Children from about eight years up want a blaster for games indoors and in the garden that shoots soft balls, needs no batteries and can be put down safely at any moment. We need a pump-action toy that shoots foam balls with air. One hand holds the grip, the other works the pump, and each full stroke sends one ball. The child loads it without opening it or taking anything apart, and can see how many balls are left. No pressure or spring force may remain in it when the hands let go.

It uses the standard refill balls that shops already sell. It will be pumped hard, dropped and left in a warm room. It is a cheap toy, so few operations and simple tools matter more than refinement.

The maker is a plastics toy moulder. Tools for large mouldings may have no side slides. Assembly is by hand at benches, with simple jigs.

| Item | Target or limit |
|---|---|
| Yearly volume | 200,000 |
| Ball (given) | 28 ± 0.5 mm foam, 25 to 35 Asker C |
| Balls held | at least 8 |
| Balls per full stroke | 1 |
| Range, aimed 30° up | at least 6 m |
| Hand force to fire | at most 50 N |
| Thumb force to load a ball | at most 30 N |
| Length, pump closed / open | at most 400 / 500 mm |
| Mass | at most 300 g |
| Hand's full force on the pump, either way | 120 N without damage |
| Life | 5,000 shots |
| Safety | EN 71-1 |

## Design

**What the pump has to do**

The ball must wait until the air behind it has built up, then leave at once. The pump must do this with a full row and with the last ball, when the empty barrel holds the most air. The worst load is not the shot but a child pulling or pushing with 120 N against a stop.

**1. The barrel is the pump rod**

Two tubes telescope on one axis. The front tube is barrel and magazine, and carries the piston on its rear end. The rear tube is the cylinder, fixed in the body.

- A pump beside the barrel would stack 33 and 40 mm tubes to 73 mm, and need a sealed duct between them.
- A spring and trigger would shoot more evenly, but stay charged when put down.

Here air passes straight through the piston into the barrel. With no ball in the muzzle the barrel is open, so nothing can stay under pressure.

**2. Barrel and cylinder sizes**

- The barrel has a 30 mm bore, 1 mm clear of the ball all round, and is 300 mm long. Ten balls fit, even at 28.5 mm, and at 28 mm an eleventh just does.
- The cylinder has a 37 mm bore: π/4 × 37² = 1,075 mm². At the estimated release pressure of 28 kPa the air pushes back with 30 N. A 50 mm bore would push back with 55 N, over the limit before any friction.
- The stroke is 110 mm. The toy is 340 mm long closed and 450 mm open.
- With one ball left, about 226 cm³ of space remains at the end of the stroke. The pump presses 77 cm³ more into it: 77/226 × 101 = 34 kPa in a slow stroke, 6 kPa more than release takes, though the bleed hole that the pump still needs will cost some of it. A barrel 60 mm longer would add 42 cm³ and leave only 29 kPa.

**3. A soft ring holds the lead ball**

A tight barrel could hold the balls by friction, but with ±0.5 mm on the ball it would be loose or jam, and the whole row would move together. Instead a silicone ring at the muzzle has a 22 mm hole and a lip 2 mm thick at its edge. The thumb pushes a ball in through the lip, and air pushes it out. Balls behind the first lie loose, so air passes round them and only the lead ball feels the pressure.

The ring's rim is squeezed from 5.2 to 4.4 mm between the ring seat, cemented on the barrel, and the muzzle collar, which snaps over the seat.

**4. Air for one ball, not two**

Three 2.5 mm vents in the cylinder let air out for the first 38.5 mm of the stroke. Only the last 71.5 mm compress.

With ten balls loaded and a slow stroke, the first ball leaves about 31 mm before the end. That leaves 34 cm³ to press into some 133 cm³, or 26 kPa, just under the release pressure. Without vents about 62 mm would be left, giving 50 kPa and a second ball. The margin is thin, and an eleventh ball uses it up: 36 cm³ pressed into some 123 cm³ gives 30 kPa, enough to send a second ball. The piston's cross must reach further forward, to leave no room for an eleventh.

**5. The seal is also the valve**

If the seal were fixed, opening the pump would suck the balls back. So the cup seal floats 2 mm on the piston's hub.

- Opening: the cup lags onto the retainer's disc. This shuts the ports to the barrel and uncovers ten holes in the cup's web. Air comes in between the tubes.
- Closing: the piston's flange covers those holes, and the ports open.

A cross in the piston's front keeps the balls out.

**6. Guiding a pump that is pulled off its axis**

The hand pulls about 62 mm below the bore, which tilts the barrel. An acetal bush in the body's nose and six greased lands on the piston carry this. Fully open they span 53 mm, so with friction of 0.2 and 0.1 they take 62/53 × 0.3 = 35 percent of the push. The pump does not lock.

**7. Stops**

Open, the piston meets the guide collar in the cylinder's mouth. Closed, the retainer's disc meets a ring on the rear cap's floor, and the cup still stands 7 mm off that floor. The fore grip's sleeve stops 15 mm, a finger's width, short of the body. If the sleeve met the nose bush instead, the blow would stay off the cemented cap, but the gap would close fully and could nip skin.

The ring presses on the disc where the hub's cross backs it. At 120 N the cap's joint bears 120 / (π × 40 × 6.5) = 0.15 MPa, about what it bears when the hand pushes against a blocked muzzle. The cap's floor is 3 mm thick and bends to an estimated 10 MPa at most, where 2 mm would reach 22 MPa. Floor and joint must still be tested for the blow.

**8. Body and grips**

Body, fore grip and muzzle are each two ABS shells split on the middle plane, with 2 mm walls to save mass. Pegs of the body shells enter holes in the cylinder, ahead of the seal's travel. Pegs of the other shells enter blind pockets in the barrel, which is under pressure along its whole length. The pockets leave 0.7 mm of wall: 0.11 MPa × 15/0.7 = 2.4 MPa at the hand's full force.

The grip's pull is worst at the upper corner of the body's insert window. The corner is rounded to 3 mm and braced inside.

**Making 200,000 a year**

- Barrel and cylinder: clear PVC tube, extruded and sawn. A moulded barrel with 0.5° of draft would change by 2.6 mm a side over its length. The pockets are milled, since a drill's point would pierce the wall. The cylinder's holes are drilled in a jig and deburred for the seal's lip.
- Six shells: injection moulded ABS, clear for the fore grip and muzzle, drawn sideways. All ornaments are shallow and draw the same way, so no slides are needed.
- Inserts and trim: moulded ABS, drawn off their open side. Only the small ribbed fore grip insert needs slides, two of them.
- Cap, guide collar, piston, retainer, ring seat and muzzle collar: ABS, clear for the ring seat, moulded along the axis with draft on the deeper faces. The bush is made the same way in acetal.
- Ring and cup: compression moulded silicone. The ring parts at its lip's front edge, away from where the ball seals.
- Balls: hot-pressed EVA foam, tumbled to remove the seam.
- Bought: twelve 2.6 × 8 tapping screws, one size throughout.

**Order of assembly**

1. Put cup and retainer on the piston, drive the screw, and cement the piston into the barrel in a jig.
2. Grease lands and lip with PFPE grease, which spares silicone. Slide the cylinder over from the front.
3. Cement in the guide collar, slide on the bush, and cement on the ring seat and cap. Plug the pump and test it for leaks.
4. Lay insert and pump in the left body shell, cement the tail, close the right shell and drive six screws.
5. Close the fore grip round its insert and the barrel with cement and four screws.
6. Close the muzzle shells round the trim with cement and one screw.
7. Lay in the ring and press on the collar with a lever press. Load a ball and fire.

**Check against the brief**

| Target | Verdict |
|---|---|
| 200,000 a year | Not shown: every made piece is moulded or cut from tube, but cavities, cycle times and bench hours must still be worked out |
| Standard ball | Met: at 28.5 mm it clears the narrowest throat, 29.2 mm |
| 8 balls | Met: 10 |
| One ball per stroke | Missed when the row has rolled right back, since the first strokes only bring it up, and with eleven balls loaded, until a longer cross keeps the last one out. Otherwise to be tested: soft balls in a nearly full magazine may leave in twos, and with the bleed hole a slow stroke may fail to send the last one |
| Range 6 m | To be tested: estimated 6 to 7.5 m; a soft ring with soft balls may fall short |
| Fire at 50 N | To be tested: estimated 43 N, or 48 N with dry lands |
| Load at 30 N | To be tested: estimated 23 N |
| Length 400 / 500 mm | Met: 340 / 450 mm |
| Mass 300 g | Met: about 258 g |
| 120 N | To be tested: estimated 32 MPa at the window's corner, against a yield of about 42 MPa |
| 5,000 shots | To be tested: each sharp closing blow loads that same corner and the cap's floor and joint |
| EN 71-1 | To be tested, above all the 15 mm gap between the sleeves |
| Drops and a warm room | To be tested |
| No stored force | Missed behind a loaded ball: there is no spring and an empty muzzle is open, but the pump's friction, 43 − 30 = 13 N, can hold up to 13 N / 1,075 mm² = 12 kPa. A fine bleed hole in the rear cap must let it out, outside the stop's ring, which the closed piston covers. Its size must be found by test, since it costs pressure in every stroke: at 0.5 mm it would empty the pump in about 3 s, but use up the last ball's spare 6 kPa if the air took longer than about 0.7 s to press |
| Balls in view | Missed in part: the coloured body hides some of the row when the pump is closed. Even with the pump open, it hides a last ball that has rolled right back, so the muzzle must be dipped to count. The body shells must be made clear too, or the buyer asked whether this will do. Muzzle shells, fore grip shells and ring seat are of clear ABS, since coloured ones would always hide about four of the ten balls. Clear ABS costs more and has to stand the drops |
| Cheap | Not costed |

Other trade-offs:

- Nothing pushes the row forward. Held level, balls that have rolled right back need two to five strokes to come up. Aimed upward, the lead ball rolls back too, since only air holds it against the ring. The muzzle must be dipped for each shot, and raised only when the pump has begun to press. Will the buyer accept this? A spring behind the row would cure it, but stay charged.
- The round barrel has no key, so the fore grip can swivel.
- The body's two deep ribs reach about 0.8 of the wall at their roots, and the brace is thick too. Both may leave sink marks.
- Cemented joints mean that the pump cannot be repaired.

The model below still lacks the bleed hole, the longer cross and, unless the buyer can do without them, clear body shells. These, the buyer's answers and the open tests hold up its release.

design.py (build123d, millimetres) builds the pieces and their assembly, and ends with product, the parts list, where each made piece names the folder of its shop programs. Its other words: bodies: what moves as one, the first standing still; joins: how the copies of a body hold; joints: a tree, each at 0 in the pose drawn; holds_by: the pair that keeps a setting, or hand, or load; stops: copies that meet at the end of a range; order: each copy with the way it comes from, and how far; show: about six seconds of the product at work; stands: false if it is held, hung or bolted down; comes_out: pulls right out; beside: lies by the product; yearly: how many are made in a year; spec: the ratings, loads, sizes and flows of such a product; turn: leaves its place by turning.

FILE: design.py
"""Pump-action foam ball blaster. It fires toward -x; housings, tubes and seals have their origins on the axis of the bore."""
from functools import cache
from math import radians, sqrt, tan

from build123d import *


AXIS_Z = 113.3
BALL_D = 28  # standard 28 mm refill ball, of 25 to 35 Asker C (0.5 to 1 MPa)
SPARE_BALLS = ((84, -136), (112.5, -134.5), (78, -100), (106.5, -94), (76.5, -64.5), (105.5, -55.5))

# Mouldings
WALL, RIB, DRAFT = 2, 1.2, 0.6
PLAY, BOND, HUG = 0.15, 0.15, 0.05  # gaps a side: between mouldings, for cement on an extruded tube, round the nose bush
RAISED, SUNK = 0.7, 0.5  # ornaments
LIP_INSET, LIP_H = 1.1, 0.8  # stepped rim of the shells
INSERT_WALL, TAB_INSET = 3.2, 2.1
REACH = 30  # past the widest shell

# Tapping screws 2.6 x 8 enter from the right, where each left boss nests in a right one
SCREW_D, SCREW_L, SCREW_SEAT = 2.6, 8, 3.6
PILOT_D, PILOT_END, CLEAR_D, WELL_D, WELL_DRAFT, BOSS_D, NEST = 2.1, 14.5, 3, 5.6, 2, 5.2, 2.4

# Pump
BARREL_X, BARREL_R, BARREL_L = 17, 16.5, 300  # front end
CYLINDER_R, CYLINDER_L, TUBE_WALL = 20, 135, 1.5  # front end and wall
BARREL_BORE, CYLINDER_BORE = BARREL_R - TUBE_WALL, CYLINDER_R - TUBE_WALL
STROKE, POP, SHOT = 110, 92, 300  # travel of the pump, its part until the last ball leaves, and the start of the flight
CHARGE, VENT_D, VENT_ANGLES = 71.5, 2.5, (-15, 0, 15)  # only the travel behind the vents compresses: air for one ball, not for two
RUNNING, SQUEEZE = 0.25, 0.4  # a side: play of what slides, and overlap of a seal at its free size
GUIDE_R, CLEAR_R, GUIDE_L, LANDS = BARREL_R + RUNNING, BARREL_R + 0.7, 9, 6
BUSH_NECK, BUSH_R, BUSH_SHOULDER, BUSH_L = 18.2, 19, 2.3, 10.4
PEG_X, PEG_HOLE = 7, 7  # from the cylinder's mouth
FORE_PEG_X, MUZZLE_PEG_X, MUZZLE_PEG_HOLE, POCKET_FLOOR = 11, 31.5, 3, BARREL_R - 0.8  # blind pockets in the barrel's sides
PISTON_R, PISTON_SPIGOT, PISTON_FLANGE, RETAINER_R = 17.6, 9.5, 2.5, 15.5
HUB_R, PORT, CROSS, CUP_FLOAT, VALVE_R = 8, 1.5, 1.4, 2, 10.3  # the cup seal floats on the piston's hub as the pump's valve
INLET_R, INLET_D, INLETS = 12.5, 3.5, 10  # holes in the cup's web
HUB_END = PISTON_FLANGE + WALL + CUP_FLOAT
CUP_R, CUP_END, CUP_LIP = 17.3, 11.5, 1.4
CAP_R, CAP_END_R, CAP_L, CAP_SOCKET, CAP_RIBS, CAP_RIB_X = 21.8, 17, 12, 6.5, 36, 1
CAP_FLOOR, STOP_R = 3, 7  # the floor carries the closing stop, a ring

# Handles, sights and sleeves. An outline is a side view of corners (x, z) or (x, z, radius).
HANDLE_HALF, FIN_HALF, REAR_SIGHT_HALF, GUARD_HALF = 13, 7, 5, 4.5  # half thicknesses
HANDLE_SECTION = ((0, 0), (0.01, 0.85), (0.2, 1.35), (0.65, 1), (0.99, 0.8), (1, 0))  # shares of width and half thickness
HANDLE_STEPS, FIN_EDGE, NECK_R = 24, 2.5, 18.5

# Muzzle
COLLAR_X, COLLAR_END, COLLAR_R, COLLAR_END_R, COLLAR_EDGE = -1, 9.5, 26.9, 25, 1
COLLAR_BORE, MOUTH_R, SEAT_END, GATE_FLAT = 23.3, 17.5, 29, 23.1  # the mouth leaves the lip room to fold round a ball
BARB, BARB_X = 0.35, 7.5  # the collar snaps over this rim of the seat
RING_X, RING_W, RING_R, RING_ROOT = 3.8, 4.4, 21, 19  # middle and fitted width of the muzzle ring's rim
RING_HOLE, RING_LIP, RING_WEB = 11, 2, 3  # in 50 Shore A this lip lets a ball go at 0.25 to 0.3 bar
RING_FRONT, RING_BACK = RING_X - RING_W / 2, RING_X + RING_W / 2
THROAT_R = BALL_D / 2 + 0.5  # clear of the largest ball, which it centres behind the ring
HOOD_X, HOOD_R, HOOD_Z = 8, 22.4, -0.7
HOOD = ((0, -30), (33.8, -30), (36, 2, 3), (50.5, 17, 6), (50.5, 30), (0, 30))
NECK = ((28, -30), (42, -30), (39.5, 4.5), (52.5, 19), (28, 30))
SIGHT = ((10, 14), (10, 23.5), (13.5, 28.4), (31, 28.4), (49.5, 22.7), (49.5, 14))
SIGHT_MARKS = (((16.4, 23.1), (28.1, 23.1), (28.1, 23.6), (16.4, 23.6)), ((32.4, 21.6), (39.5, 21.6), (36, 23.8), (32.4, 24.8)))
GILL, GILL_PITCH = ((12.5, 12), (16, 10), (18.2, 20.6), (14.6, 20.6)), 6.4
LEDGE = ((10, 2), (26.5, 2), (22, 7), (10, 7))
TRIM_END, TRIM_TOP, TRIM_WAIST, TRIM_DEPTH, TRIM_OVAL, TRIM_WALL = 28, 1.5, 20, 23.6, 2.3, 2.3
TRIM_RIDGES, RIDGE_FOOT = (13.5, 17, 20.5, 24), -11
MUZZLE_WINDOW = ((0, -30), (TRIM_END, -30), (TRIM_END, TRIM_TOP), (0, TRIM_TOP))
MUZZLE_SCREWS = ((26, 22.6),)

# Fore grip
FORE_X, FORE_L, FORE_HEEL = 78, 63, 7
FORE_GAP = 15  # a finger's width, left between the sleeves when the pump is closed
FORE_SLEEVE = ((-2.5, -25), (FORE_L, -25), (FORE_L, 25), (8.5, 25))
FORE_FRONT = ((7, -12), (8.3, -19), (12, -26), (11.5, -42), (5.5, -63), (-4.5, -80), (-11.3, -88), (-11.8, -100))
FORE_BACK = ((53.5, -12), (52.5, -19), (48.5, -25), (45.5, -42), (42, -63), (36.5, -83.5), (28.3, -98), (18.3, -108.6))
FORE_FIN = ((11, 14), (21, 29.7), (57, 22.1), (57.5, 14))
SADDLE = ((10, -25), (56, -25), (56, 0), (10, 0))
PLATE = ((11.5, 25), (13.5, 12, 12), (18, 3.5), (16.5, -5), (56.5, -5), (56.5, 25))
PLATE_SECTIONS = {10: ((-20, 20), (6, 21), (25, 20.6), (65, 19.9), (95, 19.2)),  # x: (degrees above the axis, radius); the second is the crease
                  58: ((-20, 20.4), (22, 21), (42, 20.5), (65, 19.9), (95, 19.2))}
FORE_BADGE = ((15.5, -18), (18, -23), (24, -22), (24.5, -18))
FORE_WINDOW = ((70, -43.5), (39.3, -40.6, 3), (25, -49.5, 4), (6.3, -96.5, 8.5), (70, -93.5))
FORE_TABS = (((40, -45), (70, -45), (70, -41), (40, -38.5)), ((17, -92), (70, -92), (70, -96), (17, -98)))
FORE_RIB, FORE_RIB_STEP = ((30, -56.5), (29.5, -62.5), (51, -53.8), (51, -47.8)), (-4, -12.3)
FORE_SCREWS = ((25, 21.3), (21, -30), (38, -30), (0, -93))

# Body
BODY_X, BODY_L, BODY_HEEL, NOSE_EDGE = 182, 99, 5, 1
BODY_ROWS = ((0, 20.3, 0), (7.3, 23.6, 0), (11.3, 21.6, 0), (14.5, 23.8, 0), (28.5, 26.6, 1), (66, 22.3, 0),
             (96, 22.3, 0), (BODY_L, 21, 0))  # x, radius, height of the centre
BODY_FRONT = ((35, -15), (37.5, -24), (45.5, -31.5), (48.3, -39), (49.8, -49.5), (58, -64), (67.5, -83), (69, -90.5),
              (65.3, -97.5), (64.5, -105), (67.3, -114.5))
BODY_BACK = ((94, -15), (93, -22), (88, -27.5), (86.3, -35), (93.5, -52), (103, -69), (110, -88), (107.5, -100), (100.5, -112.5))
REAR_SIGHT = ((58, 10), (58, 19.8), (92.7, 27.5), (97.5, 10))
GUARD = ((9.5, -19), (20, -45.8, 2), (25.3, -49, 2), (56, -50), (56, -19))
GUARD_HOLE = ((26, -23), (19, -29, 3), (25.7, -44.5, 3.5), (48.8, -45.3, 8), (52, -23))
BADGE = ((28.8, -8), (31.5, -8), (34, -4.5), (34, 4.5), (31.5, 8), (28.8, 8))
DISC_AT, DISC_D = (77, -4.4), 13
TAIL_X, TAIL_GROOVES, TAIL_LINE_X = 91.5, (12.4, 15.1, 17.6), 94.5
PANEL = ((44, -41.5), (64, -94), (80, -99.3), (87, -89.7), (67.7, -51))
HEEL_LINE = ((86, -106.5), (87.3, -106.5), (87.5, -100.3, 2), (97, -100.3), (97, -99), (86.2, -99, 3.3))
FINGER_RIB, FINGER_RIBS = ((0, 0), (-18, 7), (-18, 1), (0, -4.2)), ((66, -62.5), (72.3, -75), (76.5, -87.5))
# the window's upper corner bears the grip's pull, so it is rounded
BODY_WINDOW = ((95, -21.9), (68.7, -20.3, 3), (68.7, -33, 4), (81.5, -54, 80), (94.8, -69.7, 8), (130, -68), (130, -25), (95, -25))
BRACE_END, BRACE_Y, BRACE_DRAFT = 81, 6, 2  # rear end, and distance from the middle plane
BRACE = ((60, -15), (60, -21), (67.4, -21, 2), (67.4, -38), (68.6, -38), (68.6, -20.2, 3), (BRACE_END, -20.9), (BRACE_END, -15))
BODY_TABS = (((BRACE_END + 0.5, -26), (130, -26), (130, -21), (BRACE_END + 0.5, -20.2)), ((97, -66), (130, -66), (130, -71), (97, -72)))
NOSE_RIB_X, CRADLE_X = 11.3, 43.2
NOSE_SCREWS, NOSE_NOTCHES = (((22, z), (27, -z)) for z in (21.6, 24.6))
BODY_SCREWS = (*NOSE_SCREWS, (49, -26), (62, -30), (76, -62), (93, -92))

# Places along the axis
PISTON_X = BARREL_X + BARREL_L
SHUT = BODY_X - FORE_X - FORE_L - FORE_GAP
OPEN = SHUT - STROKE
CYLINDER_X = PISTON_X + OPEN - GUIDE_L
CAP_X = CYLINDER_X + CYLINDER_L - CAP_SOCKET
LOADED_X = RING_X + RING_LIP / 2 + sqrt((BALL_D / 2 - PLAY) ** 2 - RING_HOLE**2)
MAGAZINE = PISTON_X - PISTON_SPIGOT - BALL_D / 2 - LOADED_X  # how far a ball can roll back
VENT_X = PISTON_X + CUP_END + SHUT - CHARGE - CYLINDER_X  # from the cylinder's mouth
POCKETS = ((MUZZLE_PEG_X - BARREL_X, MUZZLE_PEG_HOLE), (FORE_X + FORE_PEG_X - BARREL_X, PEG_HOLE))  # from the barrel's front end, diameter


def profile(corners):
    with BuildSketch() as sketch:
        Polygon(*[corner[:2] for corner in corners], align=None)
        for x, y, radius in (corner for corner in corners if len(corner) == 3):
            fillet(sketch.vertices().sort_by_distance((x, y, 0))[0], radius)
    return sketch.sketch


def turned(*corners):
    """A section of corners (x, radius), revolved about the axis."""
    with BuildPart() as part:
        revolve(profile(corners), Axis.X)
    return part.part


def rod(radius, start=-REACH, end=BODY_L + REACH):
    return turned((start, 0), (end, 0), (end, radius), (start, radius))


def prism(outline, inset=0, draft=0, places=((0, 0),)):
    """An outline, extruded from the middle plane to the left."""
    with BuildPart() as part:
        with BuildSketch():
            with Locations(*places):
                add(profile(outline))
            if inset:
                offset(amount=-inset)
        extrude(amount=REACH, taper=draft)
    return Plane.XZ * part.part


def pins(places, diameter, start, end, draft=0):
    """Round pins at places of the side view, between two depths to the left."""
    with BuildPart() as part:
        with Locations(*[(x, 0, z) for x, z in places]):
            add(turned((start, 0), (end, 0), (end, diameter / 2 + (end - start) * tan(radians(draft))), (start, diameter / 2)), rotation=(0, 0, -90))
    return part.part


def peg(x, tip, root):
    """A hollow peg that locks in the side of a tube."""
    across = PEG_HOLE - 2 * RUNNING
    return pins([(x, 0)], across, tip, root, DRAFT) - pins([(x, 0)], across - 2 * RIB, 0, root)


def blend(first, second, mode, radius):
    """Two solids combined, and rounded where they meet."""
    with BuildPart() as part:
        add(first)
        add(second, mode=mode)
        if radius:
            fillet(part.edges(Select.NEW).filter_by_position(Axis.Y, -REACH, -PLAY), radius)
    return part.part


def raised(ornament, form):
    return blend(ornament, form(-RAISED), Mode.INTERSECT, 0.8)


def sunk(ornament, form):
    return blend(ornament, form(SUNK), Mode.SUBTRACT, 0.55)


# A form is a housing as a solid, inset under its skin: 0 gives its outside, WALL its inside.
def fin(outline, half, inset):
    with BuildPart() as part:
        with BuildSketch():
            add(profile([(*corner, FIN_EDGE + 0.5) for corner in outline]))
            offset(amount=-inset)
        extrude(amount=half - inset, taper=2)
        fillet(part.faces().sort_by(Axis.Z)[-1].edges(), FIN_EDGE - inset)
    return Plane.XZ * part.part


def hood(inset):
    return Pos(Z=HOOD_Z) * rod(HOOD_R - inset, HOOD_X / 2)


def neck(outline, inset):
    return blend(prism(outline, inset, DRAFT), rod(NECK_R - inset), Mode.INTERSECT, 0 if inset else 1.3)


def plate(inset):
    """The fore grip's side plate: flat below its crease, round above."""
    with BuildPart() as part:
        for x, points in PLATE_SECTIONS.items():
            with BuildSketch(Plane.YZ.offset(x)) as section:
                with BuildLine():
                    foot, *crown = (Vector(inset - radius, 0).rotate(Axis.Z, -angle) for angle, radius in points)
                    skin = Spline(crown)
                    Polyline(skin @ 1, (WALL, -8), foot, skin @ 0)
                make_face()
                fillet(section.vertices().sort_by_distance(crown[0])[0], FIN_EDGE)
        loft()
    return blend(prism(PLATE, inset, DRAFT), part.part, Mode.INTERSECT, 0 if inset else 1.8)


@cache
def body_sleeve(inset):
    with BuildPart() as part:
        for x, radius, z in BODY_ROWS:
            with BuildSketch(Plane.YZ.offset(x)):
                with Locations((0, z)):
                    Circle(radius - inset)
        loft(ruled=True)
        if not inset:
            fillet(part.edges().filter_by(lambda edge: edge.is_closed).sort_by(Axis.X)[1:-1], WALL)
        add(prism(((0, -REACH), (BODY_L, -REACH), (BODY_L, REACH), (0, REACH)), inset, DRAFT), mode=Mode.INTERSECT)
        if not inset:
            fillet(part.faces().sort_by(Axis.X)[0].edges().filter_by(GeomType.LINE, reverse=True), NOSE_EDGE)
    return part.part


@cache
def handle(front, back, heel, inset):
    """Lofted between its front and back lines; the foot is cut with draft and rounded."""
    lines = [Edge.make_spline([Vector(x, 0, z) for x, z in points]) for points in (front, back)]
    with BuildPart() as part:
        for t in (step / HANDLE_STEPS for step in range(HANDLE_STEPS + 1)):
            across = (lines[1] @ t - lines[0] @ t).normalized()
            down = across.cross(Vector(0, -1, 0))
            start, end = (line @ t + across * way * inset / across.cross(line % t).length for line, way in zip(lines, (1, -1)))
            with BuildSketch(Plane(start, x_dir=across, z_dir=down)):
                with BuildLine():
                    flank = Bezier(*[(u * (end - start).length, v * (HANDLE_HALF - inset)) for u, v in HANDLE_SECTION])
                    Line(flank @ 1, flank @ 0)
                make_face()
        loft()
        split(bisect_by=Plane(start, z_dir=down.rotate(Axis.X, -2)).offset(-1 - inset), keep=Keep.BOTTOM)
        foot = part.faces().filter_by(GeomType.PLANE).sort_by(Axis.Z)[0]
        fillet(foot.edges().sort_by(Axis.Y)[0], heel - inset)
    return part.part


def fore_handle(inset):
    return handle(FORE_FRONT, FORE_BACK, FORE_HEEL, inset)


def body_handle(inset):
    return handle(BODY_FRONT, BODY_BACK, BODY_HEEL, inset)


@cache
def muzzle_form(inset):
    with BuildPart() as part:
        add(blend(prism(HOOD, inset, DRAFT), hood(inset), Mode.INTERSECT, 3.5 - inset))
        split(bisect_by=Plane.YZ.rotated((0, 0, DRAFT)).offset(HOOD_X + inset))
        add(neck(NECK, inset))
        add(fin(SIGHT, FIN_HALF, inset))
    return part.part


@cache
def fore_form(inset):
    with BuildPart() as part:
        add(blend(neck(FORE_SLEEVE, inset), fore_handle(inset), Mode.ADD, 0 if inset else 2))
        add(plate(inset))
        add(fin(FORE_FIN, FIN_HALF, inset))
    return part.part


@cache
def body_form(inset):
    with BuildPart() as part:
        add(blend(body_sleeve(inset), body_handle(inset), Mode.ADD, 0 if inset else 1.5))
        add(fin(REAR_SIGHT, REAR_SIGHT_HALF, inset))
    return part.part


@cache
def muzzle_half():
    with BuildPart() as part:
        add(muzzle_form(0))
        add(raised(prism(GILL, places=[(k * GILL_PITCH, 0) for k in range(3)]), hood))
        add(raised(prism(LEDGE), hood))
        with BuildSketch(Plane.XZ.offset(FIN_HALF - SUNK)):
            add([profile(mark) for mark in SIGHT_MARKS])
        extrude(amount=SUNK, taper=-35, mode=Mode.SUBTRACT)
        add([muzzle_form(WALL), rod(BARREL_R + BOND), prism(MUZZLE_WINDOW)], mode=Mode.SUBTRACT)
        add(rod(NECK_R, end=SEAT_END), mode=Mode.SUBTRACT)  # room for the ring seat's socket
        key = pins([(MUZZLE_PEG_X, 0)], MUZZLE_PEG_HOLE - 2 * RUNNING, POCKET_FLOOR + PLAY, HOOD_R - RIB, DRAFT)
        add(key)  # sets the muzzle on the barrel, with its sight in line
    return part.part


@cache
def fore_half():
    with BuildPart() as part:
        add(fore_form(0))
        add(blend(prism(SADDLE), Pos(Z=-1) * rod(NECK_R - 0.3), Mode.INTERSECT, 1))
        add(raised(prism(FORE_BADGE), fore_handle))
        add([fore_form(WALL), rod(BARREL_R + BOND), prism(FORE_WINDOW)], mode=Mode.SUBTRACT)
        add(peg(FORE_PEG_X, POCKET_FLOOR + PLAY, NECK_R - RIB))  # sets the grip on the barrel, and with it the gap to the body
    return part.part


@cache
def body_half():
    mouth = CYLINDER_X - BODY_X
    with BuildPart() as part:
        with BuildSketch(Plane.XZ) as guard:
            add(profile(GUARD))
            add(profile(GUARD_HOLE), mode=Mode.SUBTRACT)
        extrude(amount=GUARD_HALF, taper=1)
        fillet(part.faces().sort_by(Axis.Y)[0].edges(), 1.2)
        with BuildSketch(Plane.XZ):  # the guard is cored from its parting face
            add(guard.sketch_local)
            offset(amount=-1.4)
        extrude(amount=GUARD_HALF - WALL, mode=Mode.SUBTRACT)
        add(body_form(0) - sunk(prism(PANEL), body_handle) - sunk(prism(HEEL_LINE), body_handle))
        add(raised(prism(FINGER_RIB, places=FINGER_RIBS), body_handle))
        add(raised(prism(BADGE), body_sleeve))
        with BuildSketch(Plane.XZ):  # slotted disc, and the grooves of the tail
            with Locations(DISC_AT):
                Circle(DISC_D / 2)
                Circle(DISC_D / 2 - 1.5, mode=Mode.SUBTRACT)
                SlotOverall(7, 2.2, rotation=-48)
            with Locations(*[(TAIL_X, side * z) for z in TAIL_GROOVES for side in (1, -1)]):
                Rectangle(6, 1.5)
            with Locations((TAIL_LINE_X, 0)):
                Rectangle(1.3, 19)
        add(sunk(extrude(amount=REACH, mode=Mode.PRIVATE), body_sleeve), mode=Mode.SUBTRACT)
        # a brace carries the grip's pull round the window's upper corner into the sleeve
        brace = Pos(Y=-BRACE_Y) * prism(BRACE, draft=-BRACE_DRAFT) - body_sleeve(WALL)
        add([body_form(WALL) - brace, prism(BODY_WINDOW)], mode=Mode.SUBTRACT)
        with BuildSketch(Plane.XZ.offset(RIB)):  # one rib backs the nose bush, the other cradles the cylinder
            with Locations((NOSE_RIB_X, 0), (CRADLE_X, 0)):
                Rectangle(RIB, 2 * REACH)
        add(extrude(amount=REACH, taper=-DRAFT, mode=Mode.PRIVATE) & body_sleeve(LIP_INSET))
        add(rod(BUSH_NECK + HUG, end=BUSH_L / 2) + rod(CLEAR_R) + rod(CYLINDER_R + BOND, mouth), mode=Mode.SUBTRACT)
        add(peg(mouth + PEG_X, CYLINDER_BORE + PLAY, REACH) & body_sleeve(LIP_INSET))  # locks the cylinder
    return part.part


def rim(shape):
    return Sketch(shape.faces().filter_by(Plane.XZ).filter_by_position(Axis.Y, -PLAY, PLAY))


def left_shell(half, form, screws):
    with BuildPart() as part:  # gusseted bosses take the screws' threads, and a lip stands on the rim
        add(pins(screws, BOSS_D, 0, REACH, DRAFT))
        with BuildSketch(Plane.XZ.offset(FIN_HALF)):
            with Locations(*screws):
                Rectangle(BOSS_D + 3, RIB - PLAY)
        extrude(amount=HANDLE_HALF, taper=-DRAFT)
        add(form(LIP_INSET), mode=Mode.INTERSECT)
        add(pins(screws, BOSS_D, 0, -NEST, DRAFT))
        add(pins(screws, PILOT_D, -NEST, PILOT_END, -DRAFT), mode=Mode.SUBTRACT)
        add(half)
        extrude(rim(half) & rim(form(LIP_INSET + PLAY)), LIP_H, dir=(0, 1, 0))
    return part.part

def right_shell(half, form, screws):
    with BuildPart() as part:  # the rim is rebated for the lip, and the screws' heads lie in wells
        add(half)
        extrude(rim(form(LIP_INSET)), LIP_H + 2 * PLAY, dir=(0, -1, 0), mode=Mode.SUBTRACT)
        add(pins(screws, WELL_D + 2 * RIB, LIP_H + PLAY, REACH, WELL_DRAFT) & form(LIP_INSET + PLAY))
        add(pins(screws, WELL_D, LIP_H, NEST), mode=Mode.SUBTRACT)
        add(pins(screws, CLEAR_D, LIP_H, SCREW_SEAT), mode=Mode.SUBTRACT)
        add(pins(screws, WELL_D, SCREW_SEAT, REACH, WELL_DRAFT), mode=Mode.SUBTRACT)
        mirror(about=Plane.XZ, mode=Mode.REPLACE)
    return part.part


def make_muzzle_left():
    return left_shell(muzzle_half(), muzzle_form, MUZZLE_SCREWS)


def make_muzzle_right():
    return right_shell(muzzle_half(), muzzle_form, MUZZLE_SCREWS)


def make_fore_grip_left():
    return left_shell(fore_half(), fore_form, FORE_SCREWS)


def make_fore_grip_right():
    return right_shell(fore_half(), fore_form, FORE_SCREWS)


def make_body_left():
    return left_shell(body_half(), body_form, BODY_SCREWS)

def make_body_right():
    with BuildPart() as part:  # notches open the nose's wells, which would else run out in a knife edge
        add(right_shell(body_half(), body_form, BODY_SCREWS))
        add(pins(NOSE_NOTCHES, BOSS_D, -SCREW_SEAT, -REACH, -WELL_DRAFT), mode=Mode.SUBTRACT)
    return part.part


def insert(form, window, tabs, ribs=None):
    """The handle's skin within a window, with a tab above and below that the shells' walls trap."""
    with BuildPart() as part:
        add(form(0) & prism(window, PLAY))
        for tab in tabs:
            add(form(TAB_INSET) & prism(tab))
        if ribs:
            add(raised(ribs, form))
        add(form(INSERT_WALL), mode=Mode.SUBTRACT)
        mirror(about=Plane.XZ)
    return part.part


def make_fore_grip_insert():
    return insert(fore_handle, FORE_WINDOW, FORE_TABS, prism(FORE_RIB, places=[Vector(FORE_RIB_STEP) * k for k in range(3)]))


def make_body_insert():
    return insert(body_handle, BODY_WINDOW, BODY_TABS)


def trim_section(x, depth, wall):
    """Half an ellipse at x, which leans toward the waist for draft."""
    with BuildSketch(Plane((x, 0, TRIM_TOP), x_dir=(0, 1, 0), z_dir=(1, 0, (TRIM_WAIST - x) / 400))) as section:
        Ellipse(depth - TRIM_OVAL, depth)
        Ellipse(depth - TRIM_OVAL - wall, depth - wall, mode=Mode.SUBTRACT)
        Rectangle(2 * REACH, REACH, align=(Align.CENTER, Align.MAX), mode=Mode.INTERSECT)
    return section.sketch


def make_muzzle_trim():
    def depth(x):
        return TRIM_DEPTH + (x - TRIM_WAIST) ** 2 / 60

    tab = HOOD_R - HOOD_Z + TRIM_TOP - PLAY
    with BuildPart() as part:
        for x in TRIM_RIDGES:
            loft([trim_section(x + flank, depth(x) + 0.3 - abs(flank) / 2, RIB) for flank in (-1.2, 0, 1.2)], ruled=True)
        split(bisect_by=Plane.XY.offset(RIDGE_FOOT))
        loft([trim_section(x, depth(x), TRIM_WALL) for x in (COLLAR_END + PLAY, TRIM_WAIST, TRIM_END - PLAY)])
        extrude(trim_section(HOOD_X + PLAY, tab, RIB), WALL)  # tab in the collar
        extrude(trim_section(TRIM_END + WALL, tab - WALL, RIB), -3 * WALL)  # tab under the shells
        split(bisect_by=Plane.XY.offset(TRIM_TOP - PLAY), keep=Keep.BOTTOM)
    return part.part


def make_muzzle_collar():
    bead, groove = RING_X - RING_WEB / 2 - PLAY, COLLAR_BORE + BARB + 0.1
    with BuildPart() as part:
        add(turned((COLLAR_X, 0), (COLLAR_X, COLLAR_R, COLLAR_EDGE), (COLLAR_END, COLLAR_END_R, COLLAR_EDGE), (COLLAR_END, 0)))
        # a bead hooks the ring's rim, the floor stops on the seat, and the skirt snaps behind its barb and keeps the squeeze
        add(turned((COLLAR_X, 0), (COLLAR_X, COLLAR_BORE), (bead - WALL, MOUTH_R, 0.8), (bead, MOUTH_R, 0.5), (bead, RING_ROOT - SQUEEZE),
                   (RING_FRONT, RING_ROOT - SQUEEZE), (RING_FRONT, groove - 0.06), (BARB_X - 0.05, groove), (BARB_X + 0.05 + BARB, COLLAR_BORE),
                   (COLLAR_END, COLLAR_BORE + 0.1), (COLLAR_END, 0)), mode=Mode.SUBTRACT)
    return part.part


def make_ring_seat():
    bead, crest = RING_X + RING_WEB / 2 + PLAY, COLLAR_BORE + BARB
    with BuildPart() as part:  # a barbed dish with a channel for the muzzle ring, a cone that the lip folds into, and the barrel's socket
        add(turned((RING_FRONT, 0), (RING_FRONT, COLLAR_BORE - PLAY), (BARB_X, crest), (HOOD_X, crest + BARB_X - HOOD_X), (HOOD_X, NECK_R - PLAY),
                   (SEAT_END, NECK_R - 0.4), (SEAT_END, 0)))
        add(turned((RING_FRONT, 0), (RING_FRONT, RING_R + 0.95), (RING_BACK, RING_R + 0.85), (RING_BACK, RING_ROOT - SQUEEZE), (bead, RING_ROOT - SQUEEZE),
                   (bead, MOUTH_R, 0.5), (BARREL_X - 2 * WALL, BARREL_R - 0.5, 3), (BARREL_X - 1, THROAT_R, 1), (BARREL_X, BARREL_BORE),
                   (BARREL_X, BARREL_R + BOND), (SEAT_END, BARREL_R + BOND + 0.12), (SEAT_END, 0)), mode=Mode.SUBTRACT)
        split(bisect_by=Plane((BARB_X, 0, -GATE_FLAT)).rotated((0, DRAFT, 0)))  # a flat takes the gate's scar
    return part.part


def make_muzzle_ring():
    front, back = RING_FRONT - SQUEEZE, RING_BACK + SQUEEZE
    with BuildPart() as part:  # T section: a thick rim at its free width, and a lip that the ball must stretch
        add(turned((front, RING_ROOT), (back, RING_ROOT), (back, RING_R), (front, RING_R)))
        add(Pos(X=RING_X) * turned((-RING_WEB / 2, RING_ROOT), (RING_WEB / 2, RING_ROOT), (RING_LIP / 2, RING_HOLE), (-RING_LIP / 2, RING_HOLE)))
    return part.part


def make_barrel():
    with BuildPart() as part:
        with BuildSketch(Plane.YZ):
            Circle(BARREL_R)
            Circle(BARREL_BORE, mode=Mode.SUBTRACT)  # magazine for standard 28 mm balls
        extrude(amount=BARREL_L)
        for x, diameter in POCKETS:  # blind, since the whole barrel is under pressure
            add([pins([(x, 0)], diameter, side * POCKET_FLOOR, side * REACH) for side in (1, -1)], mode=Mode.SUBTRACT)
    return part.part


def make_cylinder():
    with BuildPart() as part:
        with BuildSketch(Plane.YZ):
            Circle(CYLINDER_R)
            Circle(CYLINDER_BORE, mode=Mode.SUBTRACT)
        extrude(amount=CYLINDER_L)
        add(pins([(PEG_X, 0)], PEG_HOLE, -REACH, REACH), mode=Mode.SUBTRACT)  # ahead of the seal's travel
        for angle in VENT_ANGLES:  # on the right, behind the body's tail; deburred inside for the seal's lip
            add(pins([(VENT_X, 0)], VENT_D, 0, -REACH), rotation=(angle, 0, 0), mode=Mode.SUBTRACT)
    return part.part


def make_guide_collar():
    with BuildPart() as part:  # stops the piston; air passes between it and the barrel
        add(turned((-WALL, CLEAR_R), (GUIDE_L, CLEAR_R + 0.11), (GUIDE_L, CYLINDER_BORE - BOND - 0.1), (0, CYLINDER_BORE - BOND),
                   (0, CYLINDER_R + WALL), (-WALL, CYLINDER_R + WALL)))
    return part.part


def make_nose_bush():
    with BuildPart() as part:  # the barrel's front bearing, seamless and dry, shut in between the body's nose and its rib
        add(turned((0, GUIDE_R, 0.3), (BUSH_L, GUIDE_R + 0.1, 0.8), (BUSH_L, BUSH_R - 0.1), (BUSH_SHOULDER, BUSH_R),
                   (BUSH_SHOULDER, BUSH_NECK), (0, BUSH_NECK)))
    return part.part


def make_piston():
    """A hollow plug for the barrel, with a flange that the cup seal shuts on and a hub that it floats on."""
    bore, hub_bore, mouth = BARREL_BORE - WALL, HUB_R - RIB, HUB_END - PORT
    with BuildPart() as part:
        add(turned((-PISTON_SPIGOT, bore + 0.15), (0, bore, 0.8), (0, hub_bore), (mouth, hub_bore + 0.06), (mouth, HUB_R, 0.2),
                   (PISTON_FLANGE, HUB_R), (PISTON_FLANGE, PISTON_R), (0, PISTON_R), (0, BARREL_BORE - BOND),
                   (-PISTON_SPIGOT, BARREL_BORE - BOND - 0.1)))
        with BuildSketch(Plane.YZ):  # greased lands run in the cylinder, and air comes in between them
            with PolarLocations(PISTON_R, LANDS, start_angle=90):
                Rectangle(2 * WALL, 6)
            Circle(CYLINDER_BORE - RUNNING, mode=Mode.INTERSECT)
        extrude(amount=PISTON_FLANGE)
        # a cross stops the balls in front; behind, it holds the retainer off the hub, which leaves four ports
        for span, length in ((2 * bore + 1, -PISTON_SPIGOT), (2 * (HUB_R - RUNNING), HUB_END)):
            with BuildSketch(Plane.YZ):
                Rectangle(span, CROSS)
                Rectangle(CROSS, span)
            extrude(amount=length, taper=DRAFT)
        add(turned((-WALL, 0), (-WALL, BOSS_D / 2), (0, BOSS_D / 2 + 0.07), (HUB_END, BOSS_D / 2), (HUB_END, 0)))
        add(rod(PILOT_D / 2, -0.5, HUB_END), mode=Mode.SUBTRACT)
    return part.part


def make_cup_seal():
    """With its lip at the free size, and its web on the piston's flange as the closing stroke lays it."""
    back, hole, lip = PISTON_FLANGE + WALL, HUB_R + RUNNING, CYLINDER_BORE + SQUEEZE
    with BuildPart() as part:
        add(turned((PISTON_FLANGE, hole), (back, hole), (back, CUP_R - 1.2, 0.5), (CUP_END, lip - CUP_LIP), (CUP_END, lip), (PISTON_FLANGE, CUP_R)))
        with BuildSketch(Plane.YZ):  # the inlet, which the flange covers
            with PolarLocations(INLET_R, INLETS):
                Circle(INLET_D / 2)
        extrude(amount=back, mode=Mode.SUBTRACT)
    return part.part


def make_seal_retainer():
    with BuildPart() as part:  # as the pump opens the cup lags onto this disc and shuts the ports, so no ball is sucked back
        add(turned((HUB_END, CLEAR_D / 2), (HUB_END + WALL, CLEAR_D / 2), (HUB_END + WALL, VALVE_R), (HUB_END, VALVE_R)))
        with BuildSketch(Plane.YZ.offset(HUB_END + WALL)):  # arms, set back from that face, carry the web; air passes between them
            with PolarLocations(RETAINER_R, LANDS):
                RectangleRounded(7, 3.5, 1, align=(Align.MAX, Align.CENTER))
        extrude(amount=-1.6)
    return part.part


def make_rear_cap():
    floor, stop = CAP_L - CAP_FLOOR, PISTON_X + HUB_END + WALL + SHUT - CAP_X
    with BuildPart() as part:
        add(turned((0, CYLINDER_R + BOND + 0.07), (CAP_SOCKET, CYLINDER_R + BOND), (CAP_SOCKET, CYLINDER_BORE + 0.5), (floor, CAP_END_R - 0.8, 1),
                   (floor, 0), (CAP_L, 0), (CAP_L, CAP_END_R, 2), (CAP_SOCKET + 0.7, CAP_R - PLAY), (CAP_RIB_X, CAP_R), (0, CAP_R)))
        # the closing stop: a ring round the screw's head that meets the retainer's disc where the hub's cross backs it
        add(turned((stop, STOP_R - RIB), (stop, STOP_R), (floor + 1, STOP_R + 0.1), (floor + 1, STOP_R - RIB - 0.1)))
        with BuildSketch(Plane.YZ.offset(CAP_RIB_X)):
            with PolarLocations(CAP_R, CAP_RIBS):
                RectangleRounded(2 * RAISED, 2.7, 0.4)
        extrude(amount=CAP_SOCKET - CAP_RIB_X, taper=1)
    return part.part


def make_ball():
    with BuildPart() as part:
        Sphere(BALL_D / 2)
    return part.part


def make_screw():
    with BuildPart() as part:
        with BuildSketch(Plane.XZ):
            Polygon((0, -SCREW_L), (0.25, -SCREW_L), (SCREW_D / 2, 2.1 - SCREW_L), (SCREW_D / 2, 0),
                    (2.45, 0), (2.45, 1.25), (1.65, 2.15), (0, 2.15), align=None)
        revolve(axis=Axis.Z)
        with BuildSketch(Plane.XY.offset(1)):  # cross recess
            Rectangle(SCREW_D, 0.6)
            Rectangle(0.6, SCREW_D)
        extrude(amount=2, mode=Mode.SUBTRACT)
    return part.part


def on_axis(x):
    return Location((x, 0, AXIS_Z))


SCREW_PLACES = [Location((start + x, SCREW_SEAT, AXIS_Z + z), (-90, 0, 0))
                for start, screws in ((BODY_X, BODY_SCREWS), (FORE_X, FORE_SCREWS), (0, MUZZLE_SCREWS)) for x, z in screws]

if __name__ == "__main__":
    ball, screw = make_ball(), make_screw()
    assembly = Compound(children=[
        on_axis(BODY_X) * make_body_left(),  # Body left-1
        on_axis(BODY_X) * make_body_right(),  # Body right-1
        on_axis(BODY_X) * make_body_insert(),  # Body insert-1
        on_axis(BODY_X) * make_nose_bush(),  # Nose bush-1
        on_axis(CYLINDER_X) * make_cylinder(),  # Cylinder-1
        on_axis(CYLINDER_X) * make_guide_collar(),  # Guide collar-1
        on_axis(CAP_X) * make_rear_cap(),  # Rear cap-1
        on_axis(BARREL_X) * make_barrel(),  # Barrel-1
        on_axis(PISTON_X) * make_piston(),  # Piston-1
        on_axis(PISTON_X) * make_cup_seal(),  # Cup seal-1
        on_axis(PISTON_X) * make_seal_retainer(),  # Seal retainer-1
        on_axis(FORE_X) * make_fore_grip_left(),  # Fore grip left-1
        on_axis(FORE_X) * make_fore_grip_right(),  # Fore grip right-1
        on_axis(FORE_X) * make_fore_grip_insert(),  # Fore grip insert-1
        on_axis(0) * make_ring_seat(),  # Ring seat-1
        on_axis(0) * make_muzzle_ring(),  # Muzzle ring-1
        on_axis(0) * make_muzzle_collar(),  # Muzzle collar-1
        on_axis(0) * make_muzzle_left(),  # Muzzle left-1
        on_axis(0) * make_muzzle_right(),  # Muzzle right-1
        on_axis(0) * make_muzzle_trim(),  # Muzzle trim-1
        *[place * screw for place in SCREW_PLACES],  # Screw
        on_axis(PISTON_X + HUB_END + WALL) * Rot(Y=90) * screw,  # Screw-12
        *[Location((x, y, BALL_D / 2)) * ball for x, y in SPARE_BALLS],  # Ball
        on_axis(LOADED_X) * ball,  # Ball-7
    ])

ORANGE, BLUE, GREEN, CLEAR = "#e8620f plastic", "#14339a plastic", "#7fd000 clear", "#e4ecee clear"
BODY_SET, FORE_SET = [f"Screw-{k}" for k in range(1, 7)], [f"Screw-{k}" for k in range(7, 11)]
SPARES = [f"Ball-{k}" for k in range(1, 7)]
FRONT, REAR, LEFT, RIGHT = [-1, 0, 0], [1, 0, 0], [0, -1, 0], [0, 1, 0]


def made(material, finish, *names):
    return {name: {"folder": name.lower().replace(" ", "_"), "material": material, "finish": finish} for name in names}


product = {
    "name": "Pump-action foam ball blaster toy",
    "yearly": 200000,
    "pieces": {
        **made("ABS", ORANGE, "Body left", "Body right", "Muzzle collar"),
        **made("ABS", CLEAR, "Fore grip left", "Fore grip right", "Muzzle left", "Muzzle right", "Ring seat"),  # the balls show through
        **made("ABS", BLUE, "Body insert", "Fore grip insert", "Muzzle trim", "Rear cap", "Piston", "Seal retainer", "Guide collar"),
        **made("acetal (POM)", ORANGE, "Nose bush"),
        **made("PVC", GREEN, "Barrel", "Cylinder"),
        **made("silicone", "#c8d4b4 rubber", "Cup seal", "Muzzle ring"),
        **made("foam", "#d6c51e foam", "Ball"),  # closed-cell EVA
        "Screw": {"bought": "TAPPING 2.6x8"},
    },
    "bodies": {
        "frame": ["Body left-1"],
        "barrel": ["Barrel-1", "Piston-1", "Seal retainer-1", "Fore grip left-1", "Fore grip right-1", "Fore grip insert-1",
                   "Ring seat-1", "Muzzle ring-1", "Muzzle collar-1", "Muzzle left-1", "Muzzle right-1", "Muzzle trim-1", *FORE_SET, "Screw-11", "Screw-12"],
        "cup": ["Cup seal-1"],
        "ball": ["Ball-7"],
    },
    "joins": [  # the glue is a gap-filling solvent cement for ABS and PVC
        ["Rear cap-1", "Cylinder-1", "glue"], ["Guide collar-1", "Cylinder-1", "glue"],
        ["Body left-1", "Cylinder-1", "glue"], ["Body right-1", "Cylinder-1", "glue"],  # at the tail's seams, which have no room for a screw
        ["Piston-1", "Barrel-1", "glue"],
        ["Fore grip left-1", "Barrel-1", "glue"], ["Fore grip right-1", "Barrel-1", "glue"],
        ["Muzzle left-1", "Barrel-1", "glue"], ["Muzzle right-1", "Barrel-1", "glue"],
        ["Ring seat-1", "Barrel-1", "glue"], ["Muzzle collar-1", "Ring seat-1", "snap"],
    ],
    "joints": [
        # the round barrel has no key, so it also swivels
        {"name": "pump", "type": "turn-slide", "on": "frame", "moves": "barrel", "at": [CYLINDER_X, 0, AXIS_Z], "axis": REAR,
         "range": {"slide": [OPEN, SHUT], "turn": [-180, 180]}, "holds_by": "hand"},
        # the lip's drag and the air move the cup: it opens the inlet as the pump opens, and the ports to the barrel as it closes
        {"name": "inlet", "type": "slide", "on": "barrel", "moves": "cup", "at": [PISTON_X + PISTON_FLANGE, 0, AXIS_Z], "axis": REAR,
         "range": [0, CUP_FLOAT], "holds_by": "load"},
        # a ball rolls loose in the barrel, seats in the ring, then flies free: a slide from its seat
        {"name": "shot", "type": "slide", "on": "barrel", "moves": "ball", "at": [LOADED_X, 0, AXIS_Z], "axis": FRONT,
         "range": [-MAGAZINE, SHOT], "comes_out": True, "holds_by": ["Muzzle ring-1", "Ball-7"]},
    ],
    "stops": [
        {"joint": "pump.slide", "at": OPEN, "between": ["Piston-1", "Guide collar-1"]},
        {"joint": "pump.slide", "at": SHUT, "between": ["Seal retainer-1", "Rear cap-1"]},
        {"joint": "inlet", "at": 0, "between": ["Cup seal-1", "Piston-1"]},
        {"joint": "inlet", "at": CUP_FLOAT, "between": ["Cup seal-1", "Seal retainer-1"]},
        {"joint": "shot", "at": -MAGAZINE, "between": ["Ball-7", "Piston-1"]},
    ],
    "order": [
        {"group": "pump", "steps": [  # in a jig whose pins take the barrel's large pocket and the cylinder's peg hole, so each lies one way only
            {"put": ["Piston-1"]},
            {"put": ["Cup seal-1"], "from": REAR, "travel": 15},
            {"put": ["Seal retainer-1"], "from": REAR, "travel": 20},
            {"put": ["Screw-12"], "from": REAR, "travel": 20},
            {"put": ["Barrel-1"], "from": FRONT, "travel": 20},  # lands and lip then get PFPE grease, which spares silicone
            {"put": ["Cylinder-1"], "from": FRONT, "travel": 360},  # with the lip, so that the sawn edge can't fold it
            {"put": ["Guide collar-1"], "from": FRONT, "travel": 230},
            {"put": ["Nose bush-1"], "from": FRONT, "travel": 190},
            {"put": ["Ring seat-1"], "from": FRONT, "travel": 40},
            {"put": ["Rear cap-1"], "from": REAR, "travel": 20}]},  # the pump is plugged and tried for leaks before any shell goes on
        {"put": ["Body left-1"]},
        {"put": ["Body insert-1"], "from": RIGHT, "travel": 40},
        {"put": ["@pump"], "from": RIGHT, "travel": 50},
        {"put": ["Body right-1"], "from": RIGHT, "travel": 50},
        {"put": BODY_SET, "from": RIGHT, "travel": 40},
        {"put": ["Fore grip left-1"], "from": LEFT, "travel": 40},
        {"put": ["Fore grip insert-1"], "from": RIGHT, "travel": 40},
        {"put": ["Fore grip right-1"], "from": RIGHT, "travel": 40},
        {"put": FORE_SET, "from": RIGHT, "travel": 40},
        {"put": ["Muzzle trim-1"], "from": [0, 0, -1], "travel": 40},
        {"put": ["Muzzle left-1"], "from": LEFT, "travel": 40},
        {"put": ["Muzzle right-1"], "from": RIGHT, "travel": 40},
        {"put": ["Screw-11"], "from": RIGHT, "travel": 40},
        {"put": ["Muzzle ring-1"], "from": FRONT, "travel": 20},
        {"put": ["Muzzle collar-1"], "from": FRONT, "travel": 25},  # under a lever press, with the muzzle shells in a nest
        {"put": ["Ball-7"], "from": FRONT, "travel": 40},
        {"put": SPARES, "from": [0, 0, 1], "travel": 30},
    ],
    "show": [
        {"move": {"pump.slide": SHUT}, "seconds": 0.8},
        {"move": {"inlet": CUP_FLOAT}, "seconds": 0.1},
        {"move": {"pump.slide": OPEN}, "seconds": 2.2},
        {"move": {"inlet": 0}, "seconds": 0.1},
        {"move": {"pump.slide": OPEN + POP}, "seconds": 1.6, "steady": True},
        {"move": {"pump.slide": SHUT, "shot": SHOT / 2}, "seconds": 1.2},
    ],
    "stands": False,
    "beside": SPARES,
    "spec": {
        "size": [366, None, 143],
        "grams": 258,
        "work": [{"drive": "pump.slide", "by": "hand", "out": "pump.slide", "travel": STROKE, "newtons": 43}],
        # a hand's full force, against a stop or a blocked muzzle
        "loads": [{"joint": "pump.slide", "newtons": 120}, {"in": "Cylinder-1", "bar": 1.1}, {"in": "Barrel-1", "bar": 1.1}],
        "flows": [{"of": "air", "bar": 0.4, "in": [CAP_X + CAP_SOCKET, 0, AXIS_Z], "out": [0, 0, AXIS_Z + RING_HOLE],
                   "open": {"shot": SHOT}, "shut": {"shot": 0}, "bore": 7},
                  {"of": "air", "bar": 0.4, "in": [CYLINDER_X - GUIDE_L, 0, AXIS_Z + CYLINDER_R], "out": [CAP_X + CAP_SOCKET, 0, AXIS_Z],
                   "open": {"inlet": CUP_FLOAT}, "shut": {"inlet": 0}}],
    },
}
